**Hand-over after the visit: walking toy robot with lights and sound**

The customer is a toy company with its own tool room, moulding and spray shops, and benches for hand assembly. It wants a battery toy for children from five up: an armoured robot that walks forward on its own legs, talks, flashes and holds a pose. It needs 100,000 a year. Returns are mended at the same benches, so drive unit and sound unit must be exchangeable with hand tools and no soldering.

**What it must do**
- Walk forward at 25 mm/s or more on fresh cells, on smooth tables and hard floors, without falling over.
- Show light in the face, in the chest and at the muzzle of a blaster on each arm. Play speech and effects.
- Let the child set the arms from 25° back to 80° forward, and turn the head 40° each way. They stay where they are put.
- Stop walking by itself within two minutes if it is left on.

**Limits**
- With the arms hanging: at most 240 mm high and 130 mm wide, to suit the display box.
- At most 350 g with cells.
- Runs on 3 V from household cells, and takes 1.2 W in use. One set should give two hours of play.
- The cells may be reached only with a tool.

**What children will do to it**
- Hold the legs while it runs. Nothing may break or overheat.
- Put the cells in backwards. That must do no harm.
- Twist arms and head as far as they go, many times. The lights must keep working.

**Standards:** EN 71-1 and EN 62115.

The look is red, silver and black. How it is made, and who supplies what, is open.

# The design

**What the brief means in forces**

At the mass limit the robot weighs 0.35 × 9.81 = 3.4 N. A foot can't push harder than its tyres grip, so I take 3.4 N as the most that walking needs. A child's hand on a leg is the other load case, and it is worse.

**1. Shuffle, don't step**

A robot that lifts a foot must stand on the other. The feet are centred 21 mm off the middle and at most 17.2 mm wide on the inner side, so the middle lies 3.8 mm outside each sole and the robot would tip inwards. Driven wheels would keep it upright, but the legs would not walk.

So both feet stay on the floor and slide in opposite phase. Each has two rollers, and a pawl stops the toe roller from turning backwards. The foot that is pushed back locks, the other rolls forward. This works whichever way the motor turns.

**2. Keep the soles flat**

The legs swing asin(2.5/24) = 6° each way. With a foot fixed to its leg, one roller would lift by 51.5 × sin 6° = 5.4 mm. A levelling link inside each leg makes a parallelogram: 80 mm long, with pivots 12 mm apart. Play of about 0.2 mm over those 12 mm still lets a sole tilt by 1°.

**3. One motor, two cranks**

Two motors would need sensors to stay in opposite phase. One crankshaft with cranks of 2.5 mm radius, half a turn apart, does it by shape. Each pin works in a slotted lever that rises from the thigh, 24 mm above the hip.

- Stroke at the foot: 2 × 80 × 2.5/24 = 16.7 mm. The ratchet has 13 teeth, so up to 12π/13 = 2.9 mm is lost before it locks.
- Speed: 2 × 13.8 mm × 62.5/60 = 29 mm/s. Play in slots, bores and axles can cost up to about 1.8 mm a stroke, which leaves 25 mm/s.
- Torque needed, with the pin at its lowest: 3.4 × 80/21.5 × 2.5 = 32 mN·m.

**4. Reduction: spur gears**

A 130-frame motor gives 0.76 mN·m at 6,400 rpm. Four spur stages (9:32, 10:30, 10:30, 10:32) make 102.4:1, so the crank turns at 62.5 rpm with 0.76 × 102.4 × 0.65 = 51 mN·m. A worm of 100:1 is smaller, but at an efficiency of about 0.35 it gives 27 mN·m, which is too little.

Module 0.5 keeps the train narrow. Pinions of 9 and 10 teeth are shifted out by 0.4 against undercut. The contact ratio is about 1.4, and near 1.1 with all play used up, so the gears will be heard.

**5. A clutch for held legs**

The motor would stall at about 160 mN·m on the crank. That puts 160/8 = 20 N on a tooth of the last wheel, or 20/(3 × 0.5 × 0.3) = 44 MPa, too near the limit of acetal. So the last wheel drives through eight sprung ridges that click over at about 75 mN·m, which is 21 MPa in the tooth.

At mid-swing a held foot then feels about 75/2.5 × 24/80 = 9 N, or 8 to 10 N with the pin low or high in its slot. Near the ends of the swing the crank's arm shortens and the force rises, so that case needs a test. The clutch can't cap the force there: the loads on lever, crank pin and hip rod have to be worked out first.

**6. Stacking the torso**

- The legs leave 16 mm for the gearbox at the hips. The motor is 25 mm long, so it lies across the chest, 156 mm above the floor and clear of the levers.
- Two AA cells stand in the back. At 0.45 A they give about 1.5 Ah, or 3.3 h. AAA cells give about 0.7 Ah, or 1.6 h, and miss the target. Cells in the legs would need leads that flex at every step.
- Each thigh hangs on a 4 mm steel rod through the gearbox. At the clutch's limit in mid-swing the rod carries 30 + 9 = 39 N, taken 11 mm out from the case: 39 × 11/6.28 = 68 MPa, against a yield of about 180 MPa for soft C10C. The clip's groove, 3.2 mm across, and the ends of the swing aren't in this sum and must be added.

**7. Joints that hold a pose and pass wires**

Shoulders and neck share one swivel: a hollow 10 mm peg with a 14 mm flange, caught between the torso shells, and a squeezed rubber ring. An arm of about 20 g needs 0.2 N × 60 mm = 12 mN·m to stay up, but what the greased ring gives, also once the rubber has set, isn't worked out yet. Lugs stop the arms at 30° back and 90° up, and the head at 45° each way. The lamp wires run on the swivel's axis, so they only twist, and a notch in the seam keeps the twist from the lamp. The 5.2 mm bore passes the lamp's plug.

**8. Materials and processes for 100,000 a year**

| Family | Choice | What it asks of the shape |
|---|---|---|
| Shells, gearbox, links | ABS, injection moulded | shell walls 1.3 to 1.5 mm, draft, halves that part along the pull |
| Gears, cranks, rollers, pawls | acetal, moulded, for low friction | teeth and bores lie along the pull |
| Clutch plate | PA6, moulded | pressed on a knurl |
| Visor; chest lens and muzzle tips | tinted PS; tinted PC | lamp seats in visor and tips |
| Tyres | TPE, moulded | stretched over a hexagon |
| Crankshaft, hip rods | steel C10C, cold headed | collars formed in one piece |
| Contacts | steel DC01, stamped, nickel plated | tags bent over behind the bay |
| Cell and clutch springs | spring steel, coiled | few turns, to stay short |
| Sound board | FR4, etched and placed | 26 × 28 mm, flat on the gearbox |

Red and black are coloured in the melt. Only the silver pieces are sprayed. Feet, soles, links, rollers and cranks are the same left and right, which saves moulds.

**Bought:** motor with its capacitor, 27 mm speaker, slide switch, resettable fuse, four 3 mm LEDs, plugs and sockets, cells, 2 × 16 mm pins, O-rings, retaining clips, the door's insert and washer, and 38 cross-head screws.

**9. Wiring that can't be plugged in wrongly**

The plus contact feeds the fuse (holds 0.9 A), then the switch, then the board. Six keyed plugs serve supply, motor, chest, face and both arms. Only the three lamp plugs are alike, and they share one pin-out. The motor's has three poles with the middle one empty. The supply leads lie in a slit beside the gearbox and on a shelf over the lever. The board must guard against reversed cells, and stops the motor after a minute.

**Order of assembly**
1. Press the pinion on the motor. Build the clutch on the crankshaft.
2. Lay rollers and pawl in each sole, screw on the foot, and push in the ankle pins, one of them through the link. Close the thigh, then the shin.
3. Fill the gear case, close it, and press on the cranks. Add the board, hang the legs, and push in the clips.
4. Close blasters, arms and head round their lamps.
5. Fit lamp, lens, plate and speaker to the front shell, and contacts, switch and fuse to the back.
6. Lay gearbox, arms and head in the back shell and plug them in. Close with five screws, then fit cells and door.

**Service:** five screws open the torso. The gearbox comes out with both legs on it, and the board has two screws. The cranks are pressed on outside the case, so a worn gear means a new gearbox.

**Check against the brief**

| Target | Verdict |
|---|---|
| 240 mm high, 130 mm wide | met: 215 and 113.6 mm |
| 350 g | met on an estimate of 266 g; to be weighed |
| 25 mm/s | to be tested: 29 mm/s by the working above, but only about 25 with all play used up; if it falls short, the ratchet needs finer teeth or the cranks a longer throw |
| Smooth floors, no falling | to be tested; the soles' pads clear the floor by only 0.9 mm, so carpet will stop it |
| 3 V, 1.2 W | narrowly missed: 0.45 A at 2.73 V behind cells, fuse and leads = 1.23 W, and the fuse takes 0.02 W more. The speaker's 0.15 A must come down by about 0.02 A; to be tested |
| Two hours of play | about 3.3 h estimated; to be tested |
| Arms and head | ranges met: 30° back, 90° forward, 45° each way; holding to be tested |
| Wires after much twisting | to be tested |
| Lights and sound | met: four lamps and a speaker |
| Stops by itself | met: one minute |
| Cells behind a tool | met: captive screw |
| Reversed cells | the board's circuit must guard against them, by a transistor in the supply that isn't in the model yet; to be tested |
| Held legs | to be tested, above all at the ends of the swing, and for the motor's heat when the clutch clicks for a minute and the whole robot draws 0.7 A |
| Exchange without soldering | met for the board, and for the gearbox with its legs on; not for the speaker, which shares a plug with the glued chest lamp and needs its own |
| EN 71-1, EN 62115 | to be tested |

One more weak spot is mine: the crankshaft runs in bare ABS walls 1.4 mm thick. Grease and low speed help, but wear there needs a life test, and acetal bushes if it fails.

design.py (build123d, millimetres) builds the pieces and their assembly, and ends with product, the parts list, where each made piece names the folder of its shop programs. Its other words: bodies: what moves as one, the first standing still; joins: how the copies of a body hold; joints: a tree, each at 0 in the pose drawn; holds_by: the pair that keeps a setting, or hand, or load; stops: copies that meet at the end of a range; loops: pins that close a linkage; couples: gears, screws, belts and cables; followers: pushed along until they touch; rolls: how it runs on the floor; cables: drawn only; order: each copy with the way it comes from, and how far; show: about six seconds of the product at work; along: threaded on before the wire is fixed; yearly: how many are made in a year; spec: the ratings, loads, sizes and flows of such a product; drives: what moves each axis. Part 1 of 4:

FILE: design.py
"""Walking toy robot with lights: one motor swings both legs, and ratchet rollers in the feet turn the swing into travel.

Every shell is drawn as it lies in its mould: u and v in the parting face, h along the pull.
"""
import math
from bisect import bisect
from functools import cache
from itertools import accumulate, combinations

from build123d import *


# ---- Mouldings
WALL = 1.5
DRAFT = 1.5  # degrees on skins
PIN_DRAFT, BORE_DRAFT = 0.7, 0.6  # degrees on bosses and ribs, and in pilots and seats
SHUT_OFF = 3  # degrees on open ends and windows, where steel shuts on steel
SLOPE = math.tan(math.radians(DRAFT))
COVE, RIB_COVE = WALL / 2, 0.4  # radii in the inside corner between two walls, and at the root of a rib

# ---- Screwed joint between two shells: a post's tip registers in a well
SCREW_D, SCREW_SHORT, SCREW_LONG = 2.3, 6, 8
PILOT_D, CLEAR_D, HEAD_ROOM_D = 1.85, 2.6, 4.8
POST_D, WELL_D = 4.5, 7.0
REGISTER, REGISTER_PLAY = 1.0, 0.2
SEAT = 2.3  # from the parting face to the screw's head
PIN_D, PIN_LENGTH = 2, 16  # ISO 2338 pins carry gears, ankles, rollers and pawls
PIN_SEAT_D, PIN_RUN_D, AXLE_RUN_D = 2.03, 2.1, 2.2  # where a pin stands; in gears and ankles; in rollers and pawls
LEAD_IN, PRESS_FIT = 0.3, 0.06  # at the mouth of a bore; how much tighter a pressed bore is than its shaft
KEY_PLAY = 0.1  # on each side of a key or neck that two halves close round
LED_SEAT_D = 3.1  # for a 3 mm lamp (T-1)

# ---- Torso: u is x, v the height over the floor, h forward in the front shell and backward in the back shell
TORSO_HALF, TORSO_TOP, WAIST = 30, 172, 109.5
CHEST = ((132, 21, 18, 11), (134.5, 26, 21.6, 13.5), (138, 28.6, 24.2, 15.5), (143, 29.8, 25.8, 17), (148, TORSO_HALF, 26.2, 17.5),
         (160, TORSO_HALF, 25.8, 17.2), (165, TORSO_HALF, 23.8, 16),
         (168.5, 29.5, 20.4, 14), (170.8, 28.4, 16.5, 11.5), (TORSO_TOP, 26.5, 12.5, 9.5))  # v, half width, h in front, h behind
BELLY = ((WAIST, 20.6, 19.8, 13.5), (115, 21.3, 20.8, 13.5), (122, 21.3, 21.4, 13.5), (129, 22.6, 22.7, 14), (136, 23.6, 23, 14),
         (143, 23.6, 22.5, 13.5))
CHEST_FULL, BELLY_FULL = (7, 4.5), (3.6, 3.1)  # in front, behind
COLLAR = ((18.4, 166, 0), (18.9, 176, 0), (21.8, 177.8, 0), (28.8, 174.2, 0), (28.8, 166, 0), (20, 175.6, 8.5), (22, 176.9, 8.3), (28.4, 173.6, 8.3),
          (19.5, 166, 14), (28, 166, 14))
BREAST_H = 26.6  # the flat seat of the chest plate
BREAST = ((5.8, 131.6, BREAST_H), (12.5, 139.5, BREAST_H), (12.5, 159, BREAST_H), (4.8, 167.8, BREAST_H), (6.8, 129.3, 23), (15.5, 138, 23),
          (15.5, 160, 23), (5.8, 169, 22))
WING_SEAT = ((6, 150, BREAST_H), (6, 157, BREAST_H), (16.7, 166.1, BREAST_H), (20.7, 164.4, BREAST_H), (23.6, 159.5, BREAST_H), (21.4, 148, BREAST_H),
             (9, 138.2, BREAST_H), (16.8, 167.6, 21), (22, 165.7, 21), (25, 160, 22))
PELVIS_FRONT = ((13.2, 86, 0), (13.2, 114, 0), (12.7, 86.6, 17.2), (12.6, 88.4, 19), (12.6, 113, 21.7))
GIRDLE = ((0, 121.8, 22.4), (0, 117.5, 25.2), (17, 119.2, 18.2), (16.8, 115.5, 20.4), (8.3, 104, 22.7), (0, 89.5, 19.3), (12, 108, 20.5))
BUCKLE = ((0, 117.5, 25.2), (0, 115, 26.5), (8.6, 104.5, 22.6), (7.3, 104.5, 24.2), (0, 91, 20.9))
BELT = ((21.6, 111, 0), (22.6, 116, 0), (22.2, 121, 0), (20.6, 111.5, 13), (22, 116, 13.5), (21, 120, 13), (18.2, 115.8, 19.8), (17, 112, 18),
        (17.8, 119.2, 17.8), (14, 111, 0), (14, 121, 0), (14.5, 116, 19.6))
RIBS = (((9, 133, 0), (9, 140, 0), (25.4, 128.6, 0), (27, 137, 0), (9.5, 138.5, 25), (10.5, 133.6, 24.4), (22, 134, 22), (21.4, 128.6, 21.4),
         (26.2, 135, 14), (24.9, 128.8, 14)),
        ((12, 123, 0), (12, 132, 0), (23.2, 122.6, 0), (24.4, 130, 0), (13, 131.5, 22.6), (13, 128, 22.4), (20, 129, 19.8), (19.2, 123.4, 19),
         (23.7, 129, 13), (22.6, 122.9, 13)))
ABS_AT, ABS_SIZE, ABS_TURN = (9.6, 125.6, 18.2), (20, 16, 5.2), 11
STERNUM = ((1.9, 120.5, 22.2), (1.9, 130, 23.2), (1.1, 121.5, 23.2), (1.1, 130, 24.2))
CLAVICLE = ((6.5, 167.6), (17.6, 169.6), (17.6, 170.7), (6.5, 169.3))
BACK_H = 25  # backpack and back of the pelvis
BACKPACK = ((17.9, WAIST + 0.1, 0), (17.9, 171.7, 0), (17.4, 110.1, BACK_H), (17.4, 171.2, BACK_H))
PELVIS_BACK = ((13.2, 86, 0), (13.2, 114, 0), (12.7, 86.6, 18), (12.6, 93, BACK_H), (12.6, 113, BACK_H))
BACK_RIBS = (((19, 129, 0), (19, 137, 0), (25.4, 128.6, 0), (27, 137, 0), (24, 136, 10), (23.2, 129.4, 10), (19.3, 135, 15.5), (19.3, 130, 15)),
             ((19, 123, 0), (19, 130, 0), (23.2, 122.6, 0), (24.4, 130, 0), (22.8, 129, 9), (21.8, 123.2, 9), (19.3, 128.4, 13.5),
              (19.3, 123.6, 13.5)))
BACK_BELT = ((21.6, 111, 0), (22.6, 116, 0), (22.2, 121, 0), (18, 111, 0), (18, 121, 0), (20.2, 111.5, 8), (21.2, 116, 8.5), (20.8, 120.4, 8),
             (18.3, 116, 12.5))

# ---- Chest plate and lens: h from their seat
WING = ((1, 152.5, 0), (16.7, 166.4, 0), (20.9, 164.6, 0), (23.9, 159.5, 0), (21.6, 147.9, 0), (9, 137.9, 0), (1, 140, 0),
        (4.5, 152.5, 7.4), (17.8, 163.3, 3.8), (21.3, 160.5, 3.6), (18, 148.5, 5), (8.5, 141.5, 5.4))
KEEL = ((8.5, 155.2, 0), (12, 141, 0), (5.6, 132.6, 0), (6.5, 153.6, 7.6), (9.5, 141.5, 5.2), (8, 137, 3.9), (4.6, 133.8, 2.8))
TOP_LOBE = ((8.3, 160, 0), (4.5, 167.8, 0), (7, 160.2, 5), (3.6, 167, 2.6), (7.6, 158.5, 0))
BROW_LOBE = ((7.8, 160.6, 0), (7.6, 158.6, 0), (4.6, 155.5, 0), (7.1, 160, 5.2), (6, 157.4, 6.6), (4.4, 155.7, 6.4))
LOW_LOBE = ((3.4, 148.3, 0), (7.3, 139.6, 0), (5.2, 136.6, 0), (2.9, 147.7, 8), (6.7, 139.8, 6.2), (4.8, 137.1, 4.9))
LOW_WINDOW = ((5.3, 136.5), (7.4, 139.6), (3.5, 148.4), (-3.5, 148.4), (-7.4, 139.6), (-5.3, 136.5))
CHEST_WALL, LENS_WALL, BLASTER_WALL = 1.3, 1.1, 1.3

# ---- Head: v from the top of the torso
HELMET = ((0.2, 9.6, 17, 8.5), (2, 10.5, 19.5, 9.5), (6, 12, 21.6, 11.5), (11, 14.3, 22.4, 15.5), (16, 15.3, 22.5, 17), (25, 15.3, 22.5, 17),
          (29, 14.8, 20.4, 16), (32.5, 13, 15, 13.5),
          (35.2, 9.6, 9.2, 9.5), (36.8, 4.8, 4.2, 4.5))  # v, half width, h in front, h behind
HELMET_FULL = 2.2
CREST = ((25, 2.5, 19, 13), (29.5, 3.4, 20.5, 16), (33.3, 4.4, 15.6, 13.5), (36.2, 4.6, 9.6, 9), (38.2, 3.4, 4.4, 4.4), (39, 1.8, 1.8, 1.8))
JEWEL_AT, JEWEL_TILT = (0, 31.3, 16.8), -54
JEWEL = ((-5.7, 0.5, 0.6), (-5, 1.4, 1.6), (-3, 2.2, 2.6), (0, 2.4, 2.9), (3, 2.2, 2.2), (5.3, 1.5, 1.1), (6.6, 0.7, 0.3))  # along, half width, height
SWEEPS = (((4.6, 31, 16.2), (6.4, 30, 16.6), (6.6, 35.6, 6.5), (9.8, 34.2, 6.5), (6.8, 36.8, 1), (10.4, 35.4, 1)),
          ((9, 28.5, 15.8), (10.4, 27.8, 14.8), (11.3, 33, 6), (13.6, 31, 6), (11.8, 34.2, 1), (14.4, 31.8, 1)))
VISOR_HALF, VISOR_LOW, VISOR_HIGH = 11.4, 18.2, 25
BROW = ((13.3, 16.8), (14, 18.5), (14, 25.8), (12.5, 27.6), (-12.5, 27.6), (-14, 25.8), (-14, 18.5), (-13.3, 16.8))
MUZZLE = ((4.3, 5), (5.6, 7), (4.8, 12.5), (6.4, 16), (-6.4, 16), (-4.8, 12.5), (-5.6, 7), (-4.3, 5))
CHEEK = ((7.2, 8.7), (13.7, 10), (15, 13.2), (7.6, 13.4), (6.8, 11))
CHEEK_RIM, CHEEK_STUD, STUD_D = ((6.4, 7.7), (13.4, 8.9), (15.8, 14.4), (6.9, 14.5), (5.9, 11)), (8.7, 11.1), 2
JAW = ((4.2, 3.6), (5.8, 4.6), (12.4, 5.4), (10.8, 1.2), (-10.8, 1.2), (-12.4, 5.4), (-5.8, 4.6), (-4.2, 3.6))
MOUTH_BARS, MOUTH_HALF = ((8, 23), (11.5, 23.6), (15, 23.8)), 3.1  # v and h of each bar

# ---- Ear with antenna: u is y, h outward from the helmet's side
EAR_X = 15.45
EAR = ((-9.5, 18, 0), (-6.5, 14.6, 0), (4, 14.6, 0), (8.5, 18.5, 0), (8.5, 25.5, 0), (2, 32, 0), (-5.5, 31, 0), (-9.5, 24, 0),
       (-9, 18.3, 4.4), (-6.2, 15.2, 4.2), (3.6, 15.2, 4.2), (7.8, 18.8, 4.6), (7.8, 25, 4.6), (1.6, 31.3, 3.6), (-5.2, 30.5, 3.6), (-9, 23.8, 4.4),
       (-4, 21.5, 5.4), (4, 21.5, 5.4))
ANTENNA = (((-8.9, 24.2, 0), (-7, 31.8, 0), (-3, 31.8, 0), (-3, 24.2, 0), (-8.6, 24.5, 4.7), (-6.7, 31.5, 4.2), (-3.3, 31.5, 4.2), (-3.3, 24.5, 4.7)),
           ((-6, 27, 0), (3, 27, 0), (2.6, 36, 0), (-4.4, 37, 0), (-5.7, 27.3, 3.9), (2.7, 27.3, 3.9), (2.3, 35.8, 3.3), (-4.1, 36.7, 3.3)),
           ((-3.8, 33, 0), (2, 33, 0), (2.4, 43, 0), (-2.6, 42.6, 0), (-3.5, 33.3, 3), (1.7, 33.3, 3), (2.1, 42.7, 2.4), (-2.3, 42.3, 2.4)))
EAR_RIBS = (17.6, 20.2, 22.8)
EAR_POCKETS = (((-7.9, 18.6), (-5.8, 16.2), (-2.3, 16.2), (-2.3, 28), (-5, 28), (-7.9, 23.6)),
               ((2.3, 16.2), (3.4, 16.2), (6.9, 19.2), (6.9, 25), (2.3, 29)))

# ---- Arm: u is y and v is z from the shoulder's axis, h from the arm's middle
ARM_X, SHOULDER_Z = 42, 157
ARM_IN = ARM_X - TORSO_HALF  # the face that lies on the torso
SHOULDER_RIM = ((0, 21.3, 0), (-12, 16.5, 0), (-20.8, 6, 0), (-21.8, -7, 0), (-16, -16.5, 0), (12, -16.5, 0), (20, -7, 0), (20, 6, 0), (12, 15.5, 0))
SHOULDER_OUT = ((0, 17.5, 7), (-11.3, 14.5, 7.5), (-20.1, 5.5, 8.5), (-21.1, -6.8, 8.5), (-15.6, -16.1, 8), (11.6, -16.1, 8), (19.5, -6.8, 9),
                (19.5, 5.5, 9), (11.3, 13.6, 8),
                (0, 13.6, 11.8), (-9, 10.5, 11.8), (-14.5, 4, 11.8), (-14.5, -6, 11.8), (-9, -13, 11.8), (9, -13, 11.8), (15, -6, 11.8),
                (15, 4, 11.8), (9, 10.5, 11.8))
SHOULDER_IN = ((0, 19.3, 7), (-11.6, 15.6, 7.5), (-20.1, 5.5, 8.5), (-21.1, -6.8, 8.5), (-15.6, -16.1, 8), (11.6, -16.1, 8), (19.5, -6.8, 8.5),
               (19.5, 5.5, 8.5), (11.6, 14.6, 7.5),
               *((u, v, ARM_IN) for u, v in ((0, 16), (-10, 12.5), (-16.5, 4.5), (-17, -6), (-12.5, -13.5), (10, -13.5), (15.5, -6), (15.5, 4.5),
                                             (10, 12))))
SHOULDER_CAP = ((0, 10.8), (12.4, 10.8), (12.3, 12.2), (11.6, 12.8), (9.6, 12.9), (9.3, 13.5), (8.4, 13.8), (6, 13.9), (5.7, 14.3), (4.8, 14.5),
                (2.8, 14.5), (2.5, 14), (1.9, 14), (1.5, 14.6), (0, 14.8))
CHEVRONS = (((-22.3, -5, 0), (-21.4, 5.8, 0), (-18, 5.8, 0), (-18, -5, 0), (-20.8, 5.5, 7.8), (-18.3, 5.5, 7.8)),
            ((-22.7, -1.4, 0), (-22.1, 5.2, 0), (-19, 5.2, 0), (-19, -1.4, 0), (-21.7, 5, 4.6), (-19.3, 5, 4.6)))
SHOULDER_PLATE = ((-20.4, 7.4, 0), (-12.3, 17, 0), (-2.4, 21, 0), (-9, 8, 0), (-19.9, 7.2, 4.8), (-11.9, 16.2, 4.8), (-2.5, 19.7, 4.8), (-9.2, 8.3, 4.8))
UPPER_ARM = ((-42, -1, 7, 6, 2.6), (-39, -6, 10.3, 8.6, 3), (-34, -8.3, 11, 9.2, 3.2), (-28, -8.4, 10.4, 9, 3.2), (-20, -9.4, 10.6, 9.4, 3.2),
             (-10, -9.6, 11, 9.2, 3.2))
BICEP_RIBS = ((-19.3, -10.3), (-22.8, -9.9), (-26.3, -9.4), (-31.3, -9.4), (-34.3, -10.6))  # v and u of each rib's front
TRICEP_PLATE = ((1, -31, 9.6), (7.4, -31, 8.6), (8.4, -19, 8.8), (0, -15, 10.2), (6.5, -22, 10.8), (2, -22, 10.8), (3, -29, 10.4), (6.5, -29, 10.2))
ELBOW_AT = (4.5, -36.3)
ELBOW_CAP = ((0, -0.3), (6.5, -0.3), (6.2, 10.2), (5.6, 11), (4.7, 11), (4.4, 11.5), (0, 11.8))
FOREARM_AT, FOREARM_TILT = (-20, -35.5), 28  # the blasters' axis; forearm, fist and blasters are sized along and across it
FOREARM_TOP = -6.5
FOREARM = ((24, FOREARM_TOP, 0), (28, -14, 0), (24, -22.3, 0), (-13, -26.8, 0), (-15, FOREARM_TOP, 0), (22, -7, 5.5), (-14.5, -7, 5), (22, -21.3, 6),
           (-12.7, -26.2, 5.5),
           (23, -11, 9), (23, -17, 9), (-14, -11.5, 9), (-13, -21, 9))
FOREARM_PLATE = ((17, -13, 9), (17, -19.3, 8.6), (-13, -23.3, 8.2), (-14, -14.5, 9), (15.5, -14.3, 10.7), (15.5, -18.2, 10.7), (-12, -21.8, 10.7),
                 (-12.8, -16, 10.7))
FOREARM_PAD = ((17, -12.4, 9), (17, -19.3, 8.6), (-5, -22, 8.4), (-5, -13.4, 9), (15.8, -13.4, 9.9), (15.8, -18.3, 9.9), (-4, -20.6, 9.9), (-4, -14.4, 9.9))
FOREARM_STRAKE = ((8, -15.8, 11.1), (8, -17.2, 11.1), (-6, -19.8, 11.3), (-6, -17.2, 11.3))
FIST = ((-8, -7.6, 0), (-28, -7, 0), (-32, -10, 0), (-31.5, -20, 0), (-27, -24, 0), (-8, -24, 0), (-9, -10, 7), (-27, -9.4, 7.4), (-30, -11.5, 6.3),
        (-29.6, -19, 6.3), (-26, -22.2, 7), (-9, -22, 7))
HAND_PLATE = ((-15.5, -9.8, 6.8), (-27.5, -9.8, 6.8), (-28, -19, 6.8), (-24.5, -22, 6.3), (-16, -21.6, 6.5), (-16.8, -11.2, 8.8), (-26.3, -11.2, 8.8),
              (-26.6, -18.3, 8.8), (-23.8, -20.4, 8.8), (-17, -20.2, 8.8))
FINGERS, FINGER_WIDE, KNUCKLE = (-10, -13.5, -17, -20.5), 2.9, -32.8  # v of each finger
THUMB = ((-15, -8.4, 7.6), (-15, -13.4, 8.4), (-27, -11.4, 9.2), (-27.5, -7.6, 8.6), (-20, -12.9, 9.4), (-20, -8, 9))

# ---- Blasters
MUZZLE_U = -67
POD = ((-1, -2.6, 3.4, 3, 2.2), (1, -4.8, 6, 5.2, 2.3), (6, -6.1, 8.2, 7, 2.4), (17, -6.2, 9.6, 8.2, 2.4), (32, -6.2, 9.3, 8.2, 2.4),
       (46, -6.2, 7.8, 7.2, 2.3), (58, -5.4, 5.9, 5.6, 2.2), (-MUZZLE_U, -4.4, 4.4, 4.4, 2))  # along, low, high, h, n
CLAW = ((-35, -1.5, 0), (-35, -18, 0), (-39, -22, 0), (-58, -24, 0), (-61, -18, 0), (-61, -1.5, 0), (-37, -2.5, 4.5), (-37, -18, 5.3),
        (-57, -21.6, 5.3), (-58.5, -2, 3.8))
CLAW_BARRELS = ((-8.3, -68.5), (-14.6, -67.3), (-21, -65.5))  # v, and u of the mouth
CLAW_PLATES = (((-47, -10, 6.2), (-58.6, -10, 6.2), (-58, -20.6, 6.2), (-47, -19.6, 6.2)),
               ((-36.5, -11, 6), (-44.5, -11, 6), (-44.5, -19.6, 6), (-37.5, -18, 6)))
POD_STRAKE = ((-22, 0.6), (-50, -0.6), (-50, -2.4), (-22, -2.4))
POD_SPINE = ((5, 5, 8.2, 2.2, 4), (17, 6, 10, 3, 4), (32, 6, 9.7, 3, 4), (46, 5, 8.2, 2.8, 4), (58, 3.6, 6.3, 2.2, 4), (65, 3, 5, 1.8, 4))
GUN_BODY = ((-6, -6.2, 0), (-5, 3, 0), (-10, 7.8, 0), (-37, 7, 0), (-38.5, -6.2, 0), (-7.5, -5.7, 5.8), (-36.5, -5.7, 5.8), (-10.5, 7.2, 3.8),
            (-36.5, 6.4, 3.8), (-9, -3.5, 7.2), (-9.6, 2.4, 7.2), (-36, 2, 7.2), (-36, -3.5, 7.2))
GUN_STOCK = ((0, -5, 0), (1.5, 3, 0), (-1, 5.5, 0), (-12, 6, 0), (-12, -5, 0), (-1, -4, 3.6), (-0.5, 3.2, 3.6), (-11.5, 4.5, 4.4), (-11.5, -4, 4.4))
GUN_NECK = ((-33, -4.4, 0), (-33, 4.4, 0), (-46, 4.4, 0), (-46, -4.4, 0), (-33, -2, 4.4), (-33, 2, 4.4), (-46, 2, 4.4), (-46, -2, 4.4))
GUN_BARREL = ((-41, 5.6), (MUZZLE_U, 4.2))  # u, and half across the flats
GUN_SIGHT = ((-10, 5, 0), (-12, 10, 0), (-18, 10.4, 0), (-20.5, 5, 0), (-12.4, 9.6, 2.8), (-17.8, 10, 2.8), (-10.5, 5.3, 3.2), (-20, 5.3, 3.2))
GUN_SCOPE = ((-23, 7.2, 0), (-38.2, 6.8, 0), 4.2)
GUN_GRILLE, GUN_GRILLE_PITCH, GUN_GRILLE_COUNT = -25, 2.2, 5
TIP = ((3.9, 0), (3.7, 3.5), (3.1, 7), (1.9, 9.3), (0, 10.2))

# ---- Leg: u is y, v the height over the floor, h from the leg's middle
LEG_X, FOOT_X = 19, 21
THIGH = ((48, -15.4, 6, 7.6), (62, -15.8, 6.6, 8), (71, -16.2, 7.6, 8.7), (79, -16.6, 9.4, 9.6), (87, -17, 11, 10.2), (95, -18, 11.4, 10.5),
         (101, -16.8, 11, 10.3), (105, -14.3, 9.6, 8.8), (107.5, -11, 5.5, 6))  # v, front, rear, h
THIGH_FULL = 3
THIGH_GUARD = ((-19, 85), (-13, 85.5), (-7.5, 75), (-13, 72), (-18, 78))
THIGH_STRAKE = ((-10.5, 87), (-5.5, 87), (-4.8, 75), (-7, 75))
THIGH_RIBS = (74.5, 77.2)
KNEE_AT = (-9, 70.5)
KNEE_CAP = ((0, 5), (5.6, 5), (5.5, 10.4), (4.6, 11.6), (2.2, 12.2), (1.8, 11.8), (1.3, 11.8), (1, 12.4), (0, 12.5))
SHIN_RIM = ((-22.8, 8, 0), (-20.8, 76, 0), (9, 76, 0), (16, 32, 0), (16, 8, 0))
SHIN_OUT = ((-21.6, 8, 12.5), (-19.6, 76, 6), (8.4, 76, 8), (-14.5, 76, 10.6), (5.4, 76, 10.6), (-18, 8, 16), (12.5, 8, 16), (15.3, 32, 11.2),
            (15.3, 8, 13))
SHIN_IN = ((-21.6, 8, 11.5), (-19.6, 76, 6), (8.4, 76, 8), (-14.5, 76, 10.6), (5.4, 76, 10.6), (-18, 8, 14.6), (12.5, 8, 14.6), (15.3, 32, 10.7),
           (15.3, 8, 12))
SHIN_FLARE = ((-11, 64.5, 11.7), (-8, 64.5, 11.7), (-19.5, 24, 14.6), (-16.5, 24, 17), (-18, 8, 17.2), (11, 8, 17.2), (14, 8, 14.5), (14, 32, 13),
              (9, 32, 16.2), (-12.5, 48, 14.8))
SHIN_BADGE = ((-11.5, 43, 16.2), (-14.5, 33, 17.4), (-10, 25.5, 18), (-1.5, 25, 18), (2, 31, 17.5))
SHIN_PLATE = ((-23.6, 36.3, 0), (-22.8, 72, 0), (-14, 72, 0), (-14, 36.3, 0), (-23, 36.6, 6.2), (-21.2, 71.5, 8.6), (-15, 71.5, 11.3),
              (-18.3, 56, 11.2), (-20, 36.6, 6.8))
KNEE_PAD = ((54.5, -23.9, -17, 4.2, 3), (57, -25, -14, 6.3, 2.8), (62, -26.3, -11, 8.2, 2.6), (69, -26.9, -9, 9.3, 2.5), (75, -25.8, -9, 8.2, 2.4),
            (79, -23.6, -11, 5.8, 2.3), (81, -21, -14, 3.2, 2.2))
KNEE_RIDGE = ((55.2, -24.7, -21, 1.7, 4), (62, -26.8, -22, 2.2, 4), (69, -27.4, -22, 2.4, 4), (75, -26.3, -22, 2.2, 4), (80, -23, -20, 1.7, 4))
SHIN_SHIELD, ANKLE_BAND, ANKLE_RIBS = ((-13.4, 57), (-8.5, 52.5), (-2.6, 56), (-3.4, 61.4), (-12.6, 61.4)), (-16.5, 0, 31.8), ((1, 8, 20.6), (1, 11, 23.8))
SHIN_BARS, SHIN_BAR_WIDE = (28.6, 31.8, 35), 2.4  # v of each bar on the inner front
SHIN_PIPES = (((-10, 60, 12.6), (-12, 12, 16), 4.6), ((-3.5, 52, 13), (-5.5, 12, 15.8), 3.6))
CALF_RIBS = (27, 30.2, 33.4, 36.6, 39.8, 43)
SHIN_TOP = ((-30, 93), (-19, 81), (-14.2, 68), (-11.6, 64.9), (-7, 64.6), (7, 71), (14, 71.5), (14, 93))
HEM = ((-30, 26.5), (-20.5, 26.2), (-15.3, 20.2), (-9, 16.2), (-3, 15.2), (3, 15.8), (9.3, 19.3), (13, 25.2), (20, 25.5))

# ---- Foot: u is x from the foot's middle, v is y, h from the top of the sole
SOLE_TOP, SOLE_THICK = 7, 5.2
FOOT_RIM = ((15.3, -39.5, 0), (17.2, 29, 0))
FOOT_BASE = ((15.1, -39.3, 5.3), (17, 28.8, 5.3), (13.9, -38.1, 6.6), (15.8, 27.6, 6.6))
SOLE = ((15.1, -39.3, SOLE_THICK), (17, 28.8, SOLE_THICK))
INSTEP = ((13.4, -37.6, 6.4), (14.2, -7, 6.4), (10.8, -24, 16.2), (10.8, -19.5, 16.2))
TOE_PLATE = ((10.2, -37.4, 6.8), (9, -36.4, 9.6), (7.2, -27.5, 15.3), (8.6, -26.3, 14.4))
HEEL = ((14.6, 26.8, 6.4), (14.2, 8, 6.4), (11, 20, 15), (11, 16.5, 15))
ANKLE_COLLAR = ((8.2, -19.4, 19.3), (8.2, -14.5, 19.3))  # its top swings inside the shin's hem, clear of it with all the ankle's play
ANKLE_TONGUE = ((5.4, -22.4, 16), (4.2, -20.4, 17.8), (4.2, -18.6, 17.8))
SADDLE = ((14.4, -12, 6.5), (15, 12, 6.5), (12.4, -11, 7.2), (12.8, 11, 7.2))
SOLE_PAD = (6.8, 13.4, 5, 0.9)  # u from and to, half length and height, on both sides of each roller

# ---- Shoulders and neck share one swivel: a hollow peg, a flange with a stop lug and a rubber friction ring
PEG_D, PEG_BORE, FLANGE_D, FLANGE_THICK, PEG_PLAY = 10, 5.2, 14, 2, 0.3  # a lamp's plug passes through the bore
RING_CORD, RING_SQUEEZED = 2, 1.75  # O-ring 10 x 2 in silicone grease; the wall's draft squeezes it further, to 18 % on average
PEG_LONG = WALL + RING_SQUEEZED
ARM_LUG, NECK_LUG = (10.6, 8.4, 6), (10.4, 7, 3)  # reach, and width at root and tip
RIB, NECK_STOP = 1.2, 2.6
PEG_COVE = 0.4  # at both ends of an arm's peg; the torso's bore is chamfered to clear it
RING_RAMP = 0.45  # the torso's wall is thinned by so much where it slides in under the ring
ARM_GRIP_V, NECK_GRIP_V = -10, 0.3  # here the halves close on the lamp's two wires, and keep their twist from the lamp
ARM_BACK, ARM_UP, HEAD_TURN = 30, 90, 45  # degrees between the stops

# ---- Inside the torso
TORSO_SCREWS = ((23, 171.7), (-23, 171.7), (23.4, 138.8), (-23.4, 138.8), (0, 90.4))
TORSO_PILOTS = (6, 6, 12, 12, 12)
HIP_GAP_U, HIP_GAP_FRONT, HIP_GAP_BACK = (7.3, 16.1), 17.7, 13.4  # where the thighs pass
LEVER_GAP_U, LEVER_GAP_FRONT = (11.6, 17.4), 15.8  # where the levers pass
SPEAKER_V, SPEAKER_H, SPEAKER_D, SPEAKER_RIM, MAGNET_D, SPEAKER_THICK = 149.5, 23.9, 27, 2, 13, 4
CHEST_SCREWS, CHEST_POST_SUNK, CHEST_SCREW_FLANGE = ((15.2, 156.2), (-15.2, 156.2)), 1.3, (8, 0.6)  # their flanges lap the speaker's rim
CHEST_LAMP_V, CHEST_LAMP_H = 165, 22.2
SOUND_WINDOW = ((5, 153), (8.5, 148), (9.5, 142.5), (-9.5, 142.5), (-8.5, 148), (-5, 153))
SOUND_SLOTS = (((1.3, 150.4), (1.4, 152.2)), ((4, 150.2), (4.9, 151.8)), ((6.1, 147.6), (7.8, 148.6)), ((7.2, 145.2), (8.9, 146)),
               ((8.2, 142.8), (9.7, 143.4)))
SOUND_SLOT_WIDE = 1.1
LENS_FLANGE = ((2.4, 139.6), (2.4, 152.6), (10.6, 153.6), (11, 159), (7.9, 159.6))  # joins the lobes, and lies under keel and wings
LENS_BRIDGE = ((6.4, 157, 0), (7.8, 158.7, 0), (7.8, 160.6, 0), (6.6, 163.4, 0), (6, 157.4, 5.6), (6.8, 160, 4.7), (5.6, 162.6, 3.8))  # joins the rooms of the two upper lobes
LENS_PEGS, LENS_PEG_D, LENS_PEG_LONG = ((4, 164.2), (-4, 164.2)), 2, 2.2  # cemented into the breast, they hold the top lobe down
CELL_D, CELL_LONG, CELL_U = 14.3, 50.3, 7.35  # IEC LR6 (AA)
CONTACT_THICK, CONTACT_HIGH, CONTACT_TAG, CONTACT_TAG_U = 0.46, 11, (2.4, 5.2), 11
TAG_BEND, TAG_BEND_R, TAG_PLAY = 45, 0.5, 0.06  # each tag is bent over behind the bay's floor
SPRING_D, SPRING_WIRE, SPRING_FITTED, SPRING_FREE, SPRING_COILS = 4.6, 0.4, 3.4, 7.4, 3
BAY_HALF, BAY_LOW, BAY_FLOOR, BAY_WALL = 14.9, 111.7, 8.6, 1.3
CONTACT_SEAT = 1  # pads round the tags' slots hold the contacts above the bay's rounded corners
# An LR6's pip may stand only 1 proud (IEC 60086-2): the pads end short of that, and the ribs over the contacts' edges lie outside the cell's rim
CONTACT_LIP, CONTACT_LAP, CONTACT_RIB_HIGH = 0.7, 0.8, 2  # a pad past the contact's face; a rib over its edge, and above the pad
CONTACT_H, TAG_SHANK = BAY_FLOOR + CONTACT_SEAT, BAY_WALL + CONTACT_SEAT
BAY_HIGH = BAY_LOW + 2 * CONTACT_THICK + SPRING_FITTED + CELL_LONG
CELL_H, CRADLE_H, CELL_RIBS = BAY_FLOOR + 7.2, BAY_FLOOR + 4.2, (BAY_LOW + 9, BAY_HIGH - 9)
DOOR_H, DOOR_HALF, DOOR_TOP, DOOR_PLAY, DOOR_SWING = BACK_H - WALL, 15.8, 167, 0.2, 20
DOOR_EAR, DOOR_SCREW_V, DOOR_TAB_U, DOOR_TAB_WIDE, DOOR_TAB_ROOT, DOOR_TAB_END = (10.4, 103.4), 107.2, 8, 8, 168.1, 169.2
DOOR_RIBS = ((-14, 3.4), (0, 4.4), (14, 3.4))  # u and depth of the three ribs that run beside and between the cells
INSERT_D, INSERT_H, KEEPER_D, KEEPER_THICK = 3, 22.2, 4.6, 0.5
SWITCH_V, SWITCH_H, SWITCH_EARS, SWITCH_THROW, SWITCH_KNOB = 98.3, 17.7, 7.5, 3, 3  # slide switch of the 12F15 frame
SWITCH_PLATE, SWITCH_BODY, SWITCH_PIN_PITCH = (19.5, 5.8, 0.4), (10.6, 5.8, 5), 3
SWITCH_SCREW_D, SWITCH_HOLE_D, SWITCH_PILOT_D, KNOB_PLAY = 2, 2.2, 1.6, 0.4
FUSE_D, FUSE_THICK, FUSE_PITCH, FUSE_V = 7.4, 3, 5.1, 105.8  # a leaded resettable fuse, on the switch's middle pin
# The gearbox is cradled: two keys on the bay's floor carry the torso, cheeks in both shells hold its sides, and props its front
CASE_KEYS, CASE_KEY = (112.6, 144), (10, 2.2)  # their heights; width and thickness
BACK_CHEEK, FRONT_CHEEKS = (117, 129.5, 3.9), ((114, 119, 13.6), (123, 128, 16.3))  # v from and to, and h of the tip
CHEEK_THICK, LEAD_SLIT = 1.3, 1  # the cells' leads are pressed into a slit beside the left cheek, clear of crank and lever

# ---- Inside the head
HEAD_SCREWS, HEAD_PILOTS = ((0, 30), (0, 10.5)), (12, 12)
EAR_V, EAR_NECK, EAR_HEAD, EAR_WIDE, EAR_GRIP = 21, 6.6, 9.6, 4, 2.05
VISOR_SUNK, VISOR_LIP, VISOR_LAMP_H, VISOR_FOOT = 0.3, 1.6, 15.5, 10

# ---- Inside the arms and blasters
DOWEL_D = 2.4  # in the elbow
SHOULDER_SCREW, FOREARM_SCREW = (-12.6, 0), (-10.5, -15.5)
MOUNTS, MOUNT_NECK, MOUNT_FOOT, MOUNT_HALF, MOUNT_BORE = (-6.8, -21.5), 5.6, 9.4, 3.2, 3  # on the forearm and on the fist
MOUNT_PAD, MOUNT_GRIP, FOREARM_RIB = 2.4, 2.6, ((-33, -13.6), (26, -21.4))
POD_SCREWS, GUN_SCREWS = ((-17, 3.4), (-43, 2.6), (-53, -15)), ((-15, 1.6), (-31, 1.2))
TIP_STEM_D, TIP_STEM, TIP_FLANGE_D, TIP_FLANGE, TIP_BORE_DEEP, TIP_KEY = 5.2, 1.7, 6.2, 1.2, 7.4, 1.4

# ---- Hips, ankles and feet
HIP_Y, HIP_Z, ANKLE_Z, LINK_SPAN = -8, 100, 20, 12
ROD_D, ROD_HALF, ROD_RUN_D, ROD_POINT, ROD_COLLAR = 4, 24, 4.1, 0.9, (5.4, 1.6)  # the collar lies between gear case and cover
CLIP_GROOVE_D, CLIP_D, CLIP_THICK, CLIP_GAP, CLIP_PLAY = 3.2, 7, 0.6, 2.7, 0.2  # DIN 6799 3.2: it keeps a leg on the front rod
CLIP_X = LEG_X - CLIP_PLAY - CLIP_THICK / 2
LEVER_H, LEVER_THICK, LEVER_WIDE, SLOT_PLAY = 3.2, 3.2, (12, 10.2), 0.2
LEVER_RIB = ((5.6, 109), (2.2, 99))  # from under each edge of the lever down to the hub
THIGH_SCREWS, THIGH_PILOTS, THIGH_END = (KNEE_AT, (-9, 90)), (8, 8), 52
THIGH_PEGS, THIGH_PEG_D = ((-10, 59.5), (-1, 56.5)), 3
SHIN_SCREWS, SHIN_PILOTS = ((-21, 70), (-15.5, 41)), (5.6, 11.5)
LINK_WIDE, LINK_THICK, LINK_EYES, LINK_BOW = 6, 3.6, (7.2, 6.4), 4  # the eyes' outer diameters: at the hip, at the ankle
EYE_LONG, EYE_FUNNEL, EYE_PLAY = 6.2, 0.7, 0.2  # the hip's eye rides in a guide of the thigh, so the rod's point finds its funnel
ANKLE_LUG_U = (2.25, 5)
ROLLER_Y, ROLLER_Z, PAWL_Y = (-31, 20.5), 6, -21.5
ROLLER_WIDE, HUB_LONG, HUB_D = 7, 7.6, 4.2  # the hub's ends keep the tyres off the sole's ribs
TYRE_WIDE, TYRE_D, TYRE_BORE, TYRE_SEAT = 1.6, 12, 4.2, 4.6  # bore and seat are hexagons, across their flats
RATCHET_TEETH, RATCHET_ROOT, RATCHET_TIP, RATCHET_PHASE = 13, 4.6, 5.4, 55
RATCHET_HOOK = 1  # degrees that a tooth's tip overhangs its root: its push passes 2 under the pawl's pivot, and draws the pawl in
PAWL_TAIL, PAWL_HUB_D, PAWL_THICK, PAWL_LIFT = (4, -1.7), 4.2, 2, 15.4  # the tail meets the sole after PAWL_LIFT degrees, so the pawl can't flip over
PAWL_DROP = 0.7  # degrees down to the root of a tooth
PAWL_FINGER = ((-6.6, 3.7), (-4.1, 2.8), (-1, -1), PAWL_TAIL, (4, -0.3), (1, 1.6), (-3, 9), (-8.5, 9), (-8.5, 6.6), (-5.7, 4.5))
CRADLE_U = (4.1, 5.5)
FOOT_SCREWS, FOOT_PILOTS = ((0, -9.5), (0, 6)), (5.2, 5.2)

# ---- Drive: u is y, v the height over the floor, h is x
MODULE, PRESSURE_ANGLE = 0.5, 20
STAGES = ((10, 32), (10, 30), (10, 30), (9, 32))  # teeth of pinion and wheel, from the crankshaft to the motor: 102.4 to 1
SHIFT, BACKLASH = 0.4, 0.08  # pinions are shifted out, wheels in and thinned: contact ratio 1.4, and 1.1 at the end of all play
STAGE_LEANS = (30, -50, 47, -23)  # degrees from upright toward the back, from each shaft to the next
WHEEL_X, WHEEL_THICK, GEAR_GAP = (-0.5, 3, 6.3, 9.6), 2.8, 0.2  # where each wheel starts
CRANK_WHEEL_THICK, PINION_LONG = 3, 4.8
MOTOR_PINION_X, MOTOR_PINION_LONG, MOTOR_PINION_HUB_D = 8.5, 4.2, 3.6  # its hub ends flush with the motor's shaft
GEAR_PIN_X, GATE_ROOM_D = (-6.8, -5.2, -1.4), 3.2  # the pins' seats in the cover are countersunk over the stubs of the gears' ring gates
CRANK_ABOVE_HIP, CRANK_R, CRANK_PIN_D = 24, 2.5, 4
SHAFT_D, SHAFT_RUN_D, SHAFT_FLAT, SHAFT_CHAMFER = 4, 4.1, 1.2, 0.4  # each end has a flat, so far from the axis, toward its crank's pin
COLLAR_X, COLLAR_D, COLLAR_THICK = -5.2, 8.4, 1.2  # the face of the shaft's collar seats the clutch's plate and spring
CRANK_D, CRANK_THICK, CRANK_PIN_LONG, CRANK_PLAY = 9.6, 4.2, 3.3, 0.2
# Slip clutch: the spring (5.2 N/mm, 13 N as fitted, 16 N lifted) presses the ridges of the crank gear into the notches of the plate.
# Greased, it starts to lift at 0.06 N m and clicks over at 0.075 N m, which is 9 N at a foot and half of what stalls the motor
CLUTCH_D, CLUTCH_THICK, CLUTCH_WEB, CLUTCH_SLEEVE_D, CLUTCH_PLAY = 11.6, 1.6, 1.2, 6, 0.15
CLUTCH_TEETH, CLUTCH_FROM, CLUTCH_HIGH, CLUTCH_LAND, CLUTCH_FLANK = 8, 3.9, 0.5, 0.4, 35  # count, inner radius, section and degrees
CLUTCH_SPRING_D, CLUTCH_WIRE, CLUTCH_COILS, CLUTCH_FREE, CLUTCH_FITTED = 8.2, 0.8, 2, 7.3, WHEEL_X[0] - COLLAR_X
MOTOR_D, MOTOR_FLATS, MOTOR_LONG, MOTOR_X = 20.1, 15.1, 25, 5.8  # the 130 frame; x of its face
MOTOR_NOSE, MOTOR_TAIL, MOTOR_BRUSH_BOX, MOTOR_SHAFT = (6.15, 1.7), (10, 2.3), (8.5, 1.4, 4.5), (10, 38)
CASE_HALF, CASE_WALL, CASE_REAR = 8, 1.4, 7.1
CASE_COVE = CASE_WALL / 2
MOTOR_SEAT_D, MOTOR_SEAT = 12.6, 0.6  # a ring on the cup's floor keeps the motor's square end out of the rounded corner
CASE_LOWER = ((-11.6, 96), (CASE_REAR - 1.5, 96), (CASE_REAR, 97.5), (CASE_REAR, 151), (-14, 152), (-20.6, 140.5), (-20.6, 128.5))
CASE_BLOCK = tuple((u, v, h) for u, v in CASE_LOWER for h in (0, CASE_HALF))
CASE_STEPS = (11.2, 14.8)  # how far the cover stands out over the second wheel, and over the first wheel and the motor
CASE_SCREWS, CASE_PILOTS = ((-17.1, 131.3), (3.4, 118.5), (-2, 106.5)), (6, 6, 6)
CASE_PROPS = ((99, 106), (129.5, 134.5))
NOSE_SEAT_D, NOSE_COLLAR_D, PINION_ROOM_D = 6.22, 9.4, 7  # a collar in the cover, open toward the first wheel, seats the motor's nose
SHELF = (-13.5, 1.5, 132.4, 133.6, 16.4)  # u and v from and to, and h: over each lever, it keeps the leads out of the crank

# ---- Board and plugs: u and v from the board's lower front corner
BOARD_AT, BOARD_X, BOARD_THICK, BOARD_SIZE = (-16, 135.5), 17.4, 1, (26, 28)
BOARD_SCREWS, BOARD_PROP = ((3.2, 3.1), (20.6, 23.1)), (3, 23)
SH2, SH3, SH4 = ((poles, 1, poles + 2, 4.25, 2.95, 3, 2) for poles in (2, 3, 4))  # JST SH: poles, pitch, width, depth, height, and the plug inside and outside
PH2 = (2, 2, 5.9, 6, 4.8, 4.6, 2.25)  # JST PH
SOCKET_WALL, PLUG_KEY, PLUG_GRIP = 0.45, 0.8, 0.02  # a plug holds by friction
# Only the three lamps' plugs are alike, and they have one pin-out. The motor's has three poles, the middle one empty
SOCKETS = {"cells": (PH2, (0, 9.7), 270), "breast": (SH4, (0.7, 17.2), 270), "motor": (SH3, (24.3, 11.1), 90),
           "visor": (SH2, (3.2, 27.3), 180), "left": (SH2, (9.1, 27.3), 180), "right": (SH2, (15, 27.3), 180)}  # kind, mouth, degrees from facing down

CRANK_ANGLE = 108  # of the left crank, from +y toward +z
ARM_RAISED = {1: 0, -1: 16}  # left, right
WIRE_D, MOTOR_WIRE_D, POWER_WIRE_D, PAIR_HALF = 0.6, 0.7, 1, 0.31  # AWG 30, 28 and 26; a lamp's two wires lie side by side


# ======== Shapes that the shells are built from

def both(points):
    """The points, and their mirror images across u = 0."""
    return [*points, *((-p[0], *p[1:]) for p in points if p[0])]


def pair(*solids):
    """The solids, and their mirror images across u = 0."""
    return [*solids, *(s.mirror(Plane.YZ) for s in solids)]


def polar(radius, degrees, about=(0, 0)):
    return about[0] + radius * math.cos(math.radians(degrees)), about[1] + radius * math.sin(math.radians(degrees))


def facets(points):
    """Planes (normal, distance) of the convex hill over the points. Its flanks have draft, and start at the points of h = 0 if there are any."""
    points = [Vector(p) for p in points]
    rim, planes = [p for p in points if p.Z == 0] or points, {}
    for a, b, c in combinations(points, 3):
        if (n := (b - a).cross(c - a)).length > 1e-6 and (n := n.normalized() * math.copysign(1, n.Z)).Z > 2 * SLOPE and all(n.dot(p - a) < 1e-6
                for p in points):
            planes[tuple(round(k, 4) for k in n)] = n, n.dot(a)
    for a, b in combinations(rim, 2):
        for n in (Vector(b.Y - a.Y, a.X - b.X), Vector(a.Y - b.Y, b.X - a.X)):
            if n.length > 1e-6 and all(n.dot(p - a) < 1e-6
                                       for p in rim) and any(p.Z > 0 and n.normalized().dot(a - p) < 2 * SLOPE * p.Z for p in points):
                n = (n.normalized() + Vector(0, 0, SLOPE)).normalized()
                planes[tuple(round(k, 4) for k in n)] = n, max(n.dot(p) for p in rim)
    return list(planes.values())


def block(points, r=0.0, wall=0.0, coved=False):
    """An armour block over the corner points (u, v, h), with edges of radius r, reaching just past the parting face.
    With wall: the room inside it, whose corners have a radius of half the wall at least if it is coved."""
    radius = max(r - wall, wall / 2) if coved else r - wall if r - wall > 0.3 else 0
    planes = [(tuple(n), d - wall - radius) for n, d in facets(points)] + [((0, 0, -1), 0.6 + wall / 3)]
    faces = []
    for n, d in planes:
        sheet = Plane(Vector(n) * d, z_dir=n)
        ring = [tuple(sheet.from_local_coords(p)) for p in ((-400, -400), (400, -400), (400, 400), (-400, 400))]
        for m, e in (p for p in planes if p[0] != n):
            out, kept = [sum(i * j for i, j in zip(m, p)) - e for p in ring], []
            for p, q, s, t in zip(ring, ring[1:] + ring[:1], out, out[1:] + out[:1]):
                kept += [p] * (s <= 0) + ([tuple(i + (j - i) * s / (s - t) for i, j in zip(p, q))] if (s <= 0) != (t <= 0) else [])
            ring = kept
        ring = [p for p, q in zip(ring, ring[1:] + ring[:1]) if math.dist(p, q) > 1e-6]
        faces += [Face(Wire.make_polygon(ring))] if len(ring) > 2 else []
    solid = Solid(Shell(faces))
    return Solid(solid.offset_3d(None, radius).shells()[0]) if radius else solid


def even(rows, count):
    """Rows at even steps, on curves that pass through the given ones and never overshoot them."""
    steps = [math.hypot(b[0] - a[0], max(abs(v - u) for u, v in zip(a[1:4], b[1:4]))) for a, b in zip(rows, rows[1:])]
    rates = [[(v - u) / h for u, v in zip(a, b)] for a, b, h in zip(rows, rows[1:], steps)]
    slopes = [rates[0], *([2 * p * q / (p + q) if p * q > 0 else 0 for p, q in zip(a, b)] for a, b in zip(rates, rates[1:])), rates[-1]]
    run, out = [0, *accumulate(steps)], []
    for s in (i * run[-1] / (count - 1) for i in range(count)):
        k = min(bisect(run, s), len(steps)) - 1
        t, h = (s - run[k]) / steps[k], steps[k]
        out.append([(1 + 2 * t) * (1 - t) ** 2 * a + t * (1 - t) ** 2 * h * p + t * t * (3 - 2 * t) * b + t * t * (t - 1) * h * q
                    for a, b, p, q in zip(rows[k], rows[k + 1], slopes[k], slopes[k + 1])])
    return out


def arch(v, u0, u1, high, n, foot, lean):
    """A section at v: half a superellipse from u0 to u1 that starts at h = -foot. It has draft at both sides, and leans along v."""
    half, turns = (u1 - u0) / 2, [k * math.pi / 200 for k in range(201)]
    rise = [0, *(math.sin(t) ** (2 / n) * (high + foot) for t in turns[1:-1]), 0]
    fine = [(u0 + half + (half - SLOPE * (h - foot)) * math.copysign(abs(math.cos(t)) ** (2 / n), math.cos(t)), v + lean * (h - foot), h - foot)
            for t, h in zip(turns, rise)]
    run = [0, *accumulate(math.dist(a, b) for a, b in zip(fine, fine[1:]))]
    spots = [(bisect(run, s := run[-1] * k / 12) - 1, s) for k in range(1, 12)]
    points = [fine[0], *(Vector(fine[i]) + (Vector(fine[i + 1]) - Vector(fine[i])) * ((s - run[i]) / (run[i + 1] - run[i])) for i, s in spots),
              fine[-1]]
    ways = [Vector(-SLOPE, way * lean, way).normalized() * (run[-1] / 12) for way in (1, -1)]
    return Wire([Edge.make_spline(points, ways, parameters=list(range(13)), scale=False), Edge.make_line(fine[-1], fine[0])])


@cache
def hill(rows, wall=0.0):
    """A smooth half body through rows (v, u0, u1, h, n), reaching just past the parting face; n is 2 for an ellipse and 5 for a full section.
    With wall: the room inside it, or with a negative wall the body grown by so much."""
    fine, (v0, v1) = even(rows, 400), (rows[0][0] + max(wall, 0), rows[-1][0] - max(wall, 0))
    if wall:
        def moved(row):
            near = [(r, math.copysign(math.sqrt(wall ** 2 - (r[0] - row[0]) ** 2), wall)) for r in fine if abs(r[0] - row[0]) <= abs(wall)]
            inner, outer = (min, max)[::1 if wall > 0 else -1]
            return row[0], outer(r[1] + w for r, w in near), inner(r[2] - w for r, w in near), inner(r[3] - w for r, w in near), row[4]
        inside = [r for r in fine if v0 + 0.3 < r[0] < v1 - 0.3]
        fine = [r for r in map(moved, [(v0, *inside[0][1:]), *inside[::8], (v1, *inside[-1][1:])]) if r[2] - r[1] > 1 and r[3] > 0.5]
    return Solid.make_loft([arch(*r, 0.5 + wall / 3, SLOPE * (v0 + v1 - 2 * r[0]) / (v1 - v0)) for r in even(fine, 18)])


def cushion(width, length, high, n=2.0):
    """An oval swelling about the origin, that stands on h = 0."""
    return hill(tuple((-length / 2 * math.cos(t), -width / 2 * (f := math.sin(t) ** (2 / n)), width / 2 * f, high * f, n)
                      for t in (math.radians(a) for a in range(10, 171, 20))))


def prism(outline, h0, h1, draft=PIN_DRAFT):
    """The outline, a face or its corners, drawn from h0 to h1. It narrows toward h1, or widens with a negative draft."""
    face = outline if isinstance(outline, Face) else Face(Wire.make_polygon([(u, v, 0) for u, v in outline]))
    face = (face if face.normal_at().Z * (h1 - h0) > 0 else -face).moved(Pos(0, 0, h0))
    if not draft:
        return Solid.extrude(face, (0, 0, h1 - h0))
    solid = Solid.extrude(face, (0, 0, h1 - h0))
    return solid.draft([f for f in solid.faces() if abs(f.normal_at().Z) < 0.01], Plane((0, 0, h0), z_dir=(0, 0, h1 - h0)), draft)


def slab(u0, u1, v0, v1, h0, h1, draft=PIN_DRAFT):
    return prism([(u0, v0), (u1, v0), (u1, v1), (u0, v1)], h0, h1, draft)


def peg(at, d, h0, h1, draft=PIN_DRAFT):
    """A round peg or bore of diameter d at h0. It narrows toward h1, or widens with a negative draft."""
    place, long = Plane((*at, h0), z_dir=(0, 0, h1 - h0)), abs(h1 - h0)
    return Solid.make_cone(d / 2, d / 2 - long * math.tan(math.radians(draft)), long, place) if draft else Solid.make_cylinder(d / 2, long, place)

def rod(a, b, d):
    """A round bar or half-round seat from a to b."""
    return Solid.make_cylinder(d / 2, math.dist(a, b), Plane(a, z_dir=Vector(b) - Vector(a)))


def turned(profile, at=(0, 0)):
    """The profile (radius, h), turned about the pull."""
    return Solid.revolve(Face(Wire.make_polygon([(r, 0, h) for r, h in profile])), 360, Axis.Z).moved(Pos(*at))


def fin(u0, u1, v0, v1, tip, root):
    """A rib from root down to tip, with a lead-in on both sides of its tip."""
    sections = [Wire.make_polygon([(u0 - du, v0 - dv, h), (u1 + du, v0 - dv, h), (u1 + du, v1 + dv, h), (u0 - du, v1 + dv, h)])
                for h, lead in ((tip, LEAD_IN), (tip + 2 * LEAD_IN, 0), (root, 0))
                for dv in [(h - tip) * math.tan(math.radians(PIN_DRAFT))] for du in [dv - lead]]
    return Solid.make_loft(sections, ruled=True)


def funnel(at, d, h, deep):
    """A lead-in of 45 degrees at the mouth h of a bore that goes on toward h + deep."""
    past = math.copysign(0.1, deep)
    return peg(at, d + 2 * abs(deep + past), h - past, h + deep + past, 45)


def panel(outline, rows, proud, h0=0.3):
    """A raised panel that follows the body through rows."""
    return prism(outline, h0, max(r[3] for r in rows) + proud + 1, DRAFT / 2).intersect(hill(rows, -proud)).solids()[0]


def oval(a, b, d):
    """The outline of a slot from a to b."""
    n = Vector(b[1] - a[1], a[0] - b[0]).normalized() * d / 2
    a, b, t = Vector(a), Vector(b), Vector(-n.Y, n.X)
    return Face(Wire([Edge.make_line(a + n, b + n), Edge.make_three_point_arc(b + n, b + t, b - n), Edge.make_line(b - n, a - n),
                      Edge.make_three_point_arc(a - n, a - t, a + n)]))


# ======== Features that the shells share; some work on the part that is being built, the others return shapes for it

def hollow(room, keep=()):
    """Takes the room out, all but the bosses and ribs to keep, and trims the shell at the parting face."""
    room = room[0].fuse(*room[1:]) if room[1:] else room[0]
    add(room.cut(*keep) if keep else room, mode=Mode.SUBTRACT)
    add(Solid.make_box(600, 600, 20, Plane((-300, -300, -20))), mode=Mode.SUBTRACT)


def rooted(room, bosses, r=COVE, along=0.0):
    """The room less the bosses or ribs, with a fillet round the root of each, or only where the root runs so far along v."""
    room = room[0].fuse(*room[1:]) if room[1:] else room[0]
    for boss in bosses:
        rest = room.cut(boss).solids().sort_by(SortBy.VOLUME)[-1]
        room = rest.fillet(r, [e for e in new_edges(room, boss, combined=rest) if (box := e.bounding_box()).max.Z > 0 and box.size.Y >= along])
    return [room]


def flared(boss, floor, r):
    """The boss up to the plane floor, which faces away from it, with its root rounded into a thin pad just behind that plane."""
    foot = boss.split(floor.offset(0.1), Keep.BOTTOM).fuse(Solid.make_cylinder(max(boss.bounding_box().size.X, boss.bounding_box().size.Y), 0.3, floor.offset(0.03))).solid()
    return foot.fillet(r, [e for face in foot.faces() for wire in face.inner_wires() for e in wire.edges()])


def footed(boss, points, wall=WALL):
    """A round boss in the room of the block over these points, with its root rounded into the facet that it stands on."""
    at = Vector(boss.center().X, boss.center().Y)
    h, n = min((((d - wall - n.dot(at)) / n.Z, n) for n, d in facets(points)), key=lambda facet: facet[0])
    return flared(boss.rotate(Axis(at, (0, 0, 1)), 90 if n.Z < 0.9999 else 0), Plane((at.X, at.Y, h), z_dir=n), wall / 2)


def posts(places):
    return [peg(at, POST_D, -REGISTER - 1, 35, -PIN_DRAFT) for at in places]


def wells(places):
    return [peg(at, WELL_D, -REGISTER - 1, 35, -PIN_DRAFT) for at in places]


def head_rooms(places):
    return [peg(at, HEAD_ROOM_D, SEAT, 35, -PIN_DRAFT) for at in places]


def rounded(solid, r, end=-1):
    """A peg or prism, rounded round its highest (-1) or its lowest (0) face."""
    return solid.fillet(r, solid.faces().sort_by(Axis.Z)[end].edges())


def blunt(outline, r):
    """The face with its corners rounded."""
    return outline.fillet_2d(r, outline.vertices())


def pilots(places, depths):
    """Gives the posts their tips, and cores them for the screws."""
    add([peg(at, POST_D - 0.1, 0.5, -REGISTER) for at in places])
    add([peg(at, PILOT_D, -REGISTER - 1, deep, BORE_DRAFT) for at, deep in zip(places, depths)], mode=Mode.SUBTRACT)


def screw_holes(places):
    """Gives the wells their registers and clearance holes."""
    add([peg(at, POST_D - 0.1 + REGISTER_PLAY, REGISTER, -1, -3) for at in places], mode=Mode.SUBTRACT)
    add([peg(at, CLEAR_D, 0, SEAT + 0.5, 0) for at in places], mode=Mode.SUBTRACT)


def running_bore(at, d, top):
    """A bore that is straight for its last 3 mm under top, and opens with draft toward the parting face."""
    return turned([(0, -1), (d / 2 + (top - 2) * SLOPE / 2, -1), (d / 2, top - 3), (d / 2, top + 1), (0, top + 1)], at)


def other_hand(piece):
    """The same shell, pulled the other way."""
    with BuildPart() as shell:
        add(piece)
        mirror(about=Plane.XY, mode=Mode.REPLACE)
    return shell.part


# ======== Outer bodies: with wall = 0 the skin, with wall = WALL the room inside

def half_rows(rows, side, full):
    """Rows of the front (side 0) or back (side 1) of a body that is alike left and right."""
    return tuple((v, -half, half, h[side], full) for v, half, *h in rows)


def torso_front_body(wall=0.0):
    return [hill(half_rows(CHEST, 0, CHEST_FULL[0]), wall), hill(half_rows(BELLY, 0, BELLY_FULL[0]), wall), *pair(block(COLLAR, 1, wall)),
            block(both(BREAST), 1.2, wall), block(both(PELVIS_FRONT), 0.8, wall), block(both(GIRDLE), 0, wall)]


def torso_front_relief():
    muscle = cushion(*ABS_SIZE, 2.4).moved(Pos(*ABS_AT) * Rot(0, ABS_TURN, 0))
    seat = block([(u, v, h - 20) for u, v, h in WING_SEAT]).moved(Pos(0, 0, 20))
    clavicle = panel(CLAVICLE, half_rows(CHEST, 0, CHEST_FULL[0]), 0.6)
    return [*pair(muscle, seat, clavicle, block(BELT, 0.8), *(block(rib, 1.1) for rib in RIBS)), block(both(BUCKLE)), block(both(STERNUM))]


def torso_back_body(wall=0.0):
    return [hill(half_rows(CHEST, 1, CHEST_FULL[1]), wall), hill(half_rows(BELLY, 1, BELLY_FULL[1]), wall), *pair(block(COLLAR, 1, wall)),
            block(both(BACKPACK), 1.2, wall, True), block(both(PELVIS_BACK), 0.8, wall, True)]


def torso_back_relief():
    return pair(block(BACK_BELT, 0.8), *(block(rib, 1.1) for rib in BACK_RIBS))


def chest_plate_body(wall=0.0):
    return [*pair(block(WING, 0.5, wall)), block(both(KEEL), 0.5, wall)]


def chest_lens_body(wall=0.0):
    return [block(both(lobe), 0.5, wall, True) for lobe in (TOP_LOBE, BROW_LOBE, LOW_LOBE)]


def helmet_rows(side):
    return half_rows(HELMET, side, HELMET_FULL)


def helmet_relief(side):
    return [hill(half_rows(CREST, side, 2.6)), *pair(*(block([(u, v, h * (1, 0.72)[side]) for u, v, h in sweep], 0.5) for sweep in SWEEPS))]


def face_relief():
    rows = helmet_rows(0)
    bars = [block(both([(MOUTH_HALF, v - 0.9, h - 0.8), (MOUTH_HALF - 0.7, v + 0.9, h - 0.7), (1.2, v - 0.7, h), (1.2, v + 0.4, h)]))
            for v, h in MOUTH_BARS]
    stud = Face(Wire.make_circle(STUD_D / 2)).moved(Pos(*CHEEK_STUD))
    cheek = [panel(CHEEK_RIM, rows, 0.4, -0.2), panel(CHEEK, rows, 0.9), panel(stud, rows, 1.3)]
    return [panel(BROW, rows, 0.5), panel(MUZZLE, rows, 0.5), panel(JAW, rows, 0.4, -0.2), *pair(*cheek), *bars,
            hill(half_rows(JEWEL, 0, 2)).moved(Pos(*JEWEL_AT) * Rot(JEWEL_TILT, 0, 0))]


def ear_body():
    ribs = [block([(-10.1, v - 0.9, 3.9), (-10.1, v + 0.9, 3.9), (-6, v - 0.9, 4.9), (-6, v + 0.9, 4.9)]) for v in EAR_RIBS]
    return [block(EAR, 0.6), *(block(step, 0.5) for step in ANTENNA), *ribs]


def cap_room(cap, at, wall, coved=False):
    """Cores out a round cap from behind."""
    room = peg(at, 2 * (cap[1][0] - wall - 0.2), -0.45 - wall / 3, cap[3][1] - wall, DRAFT)
    return rounded(room, COVE) if coved else room


def on_forearm(*solids):
    return [s.moved(Pos(*FOREARM_AT) * Rot(0, 0, FOREARM_TILT)) for s in solids]
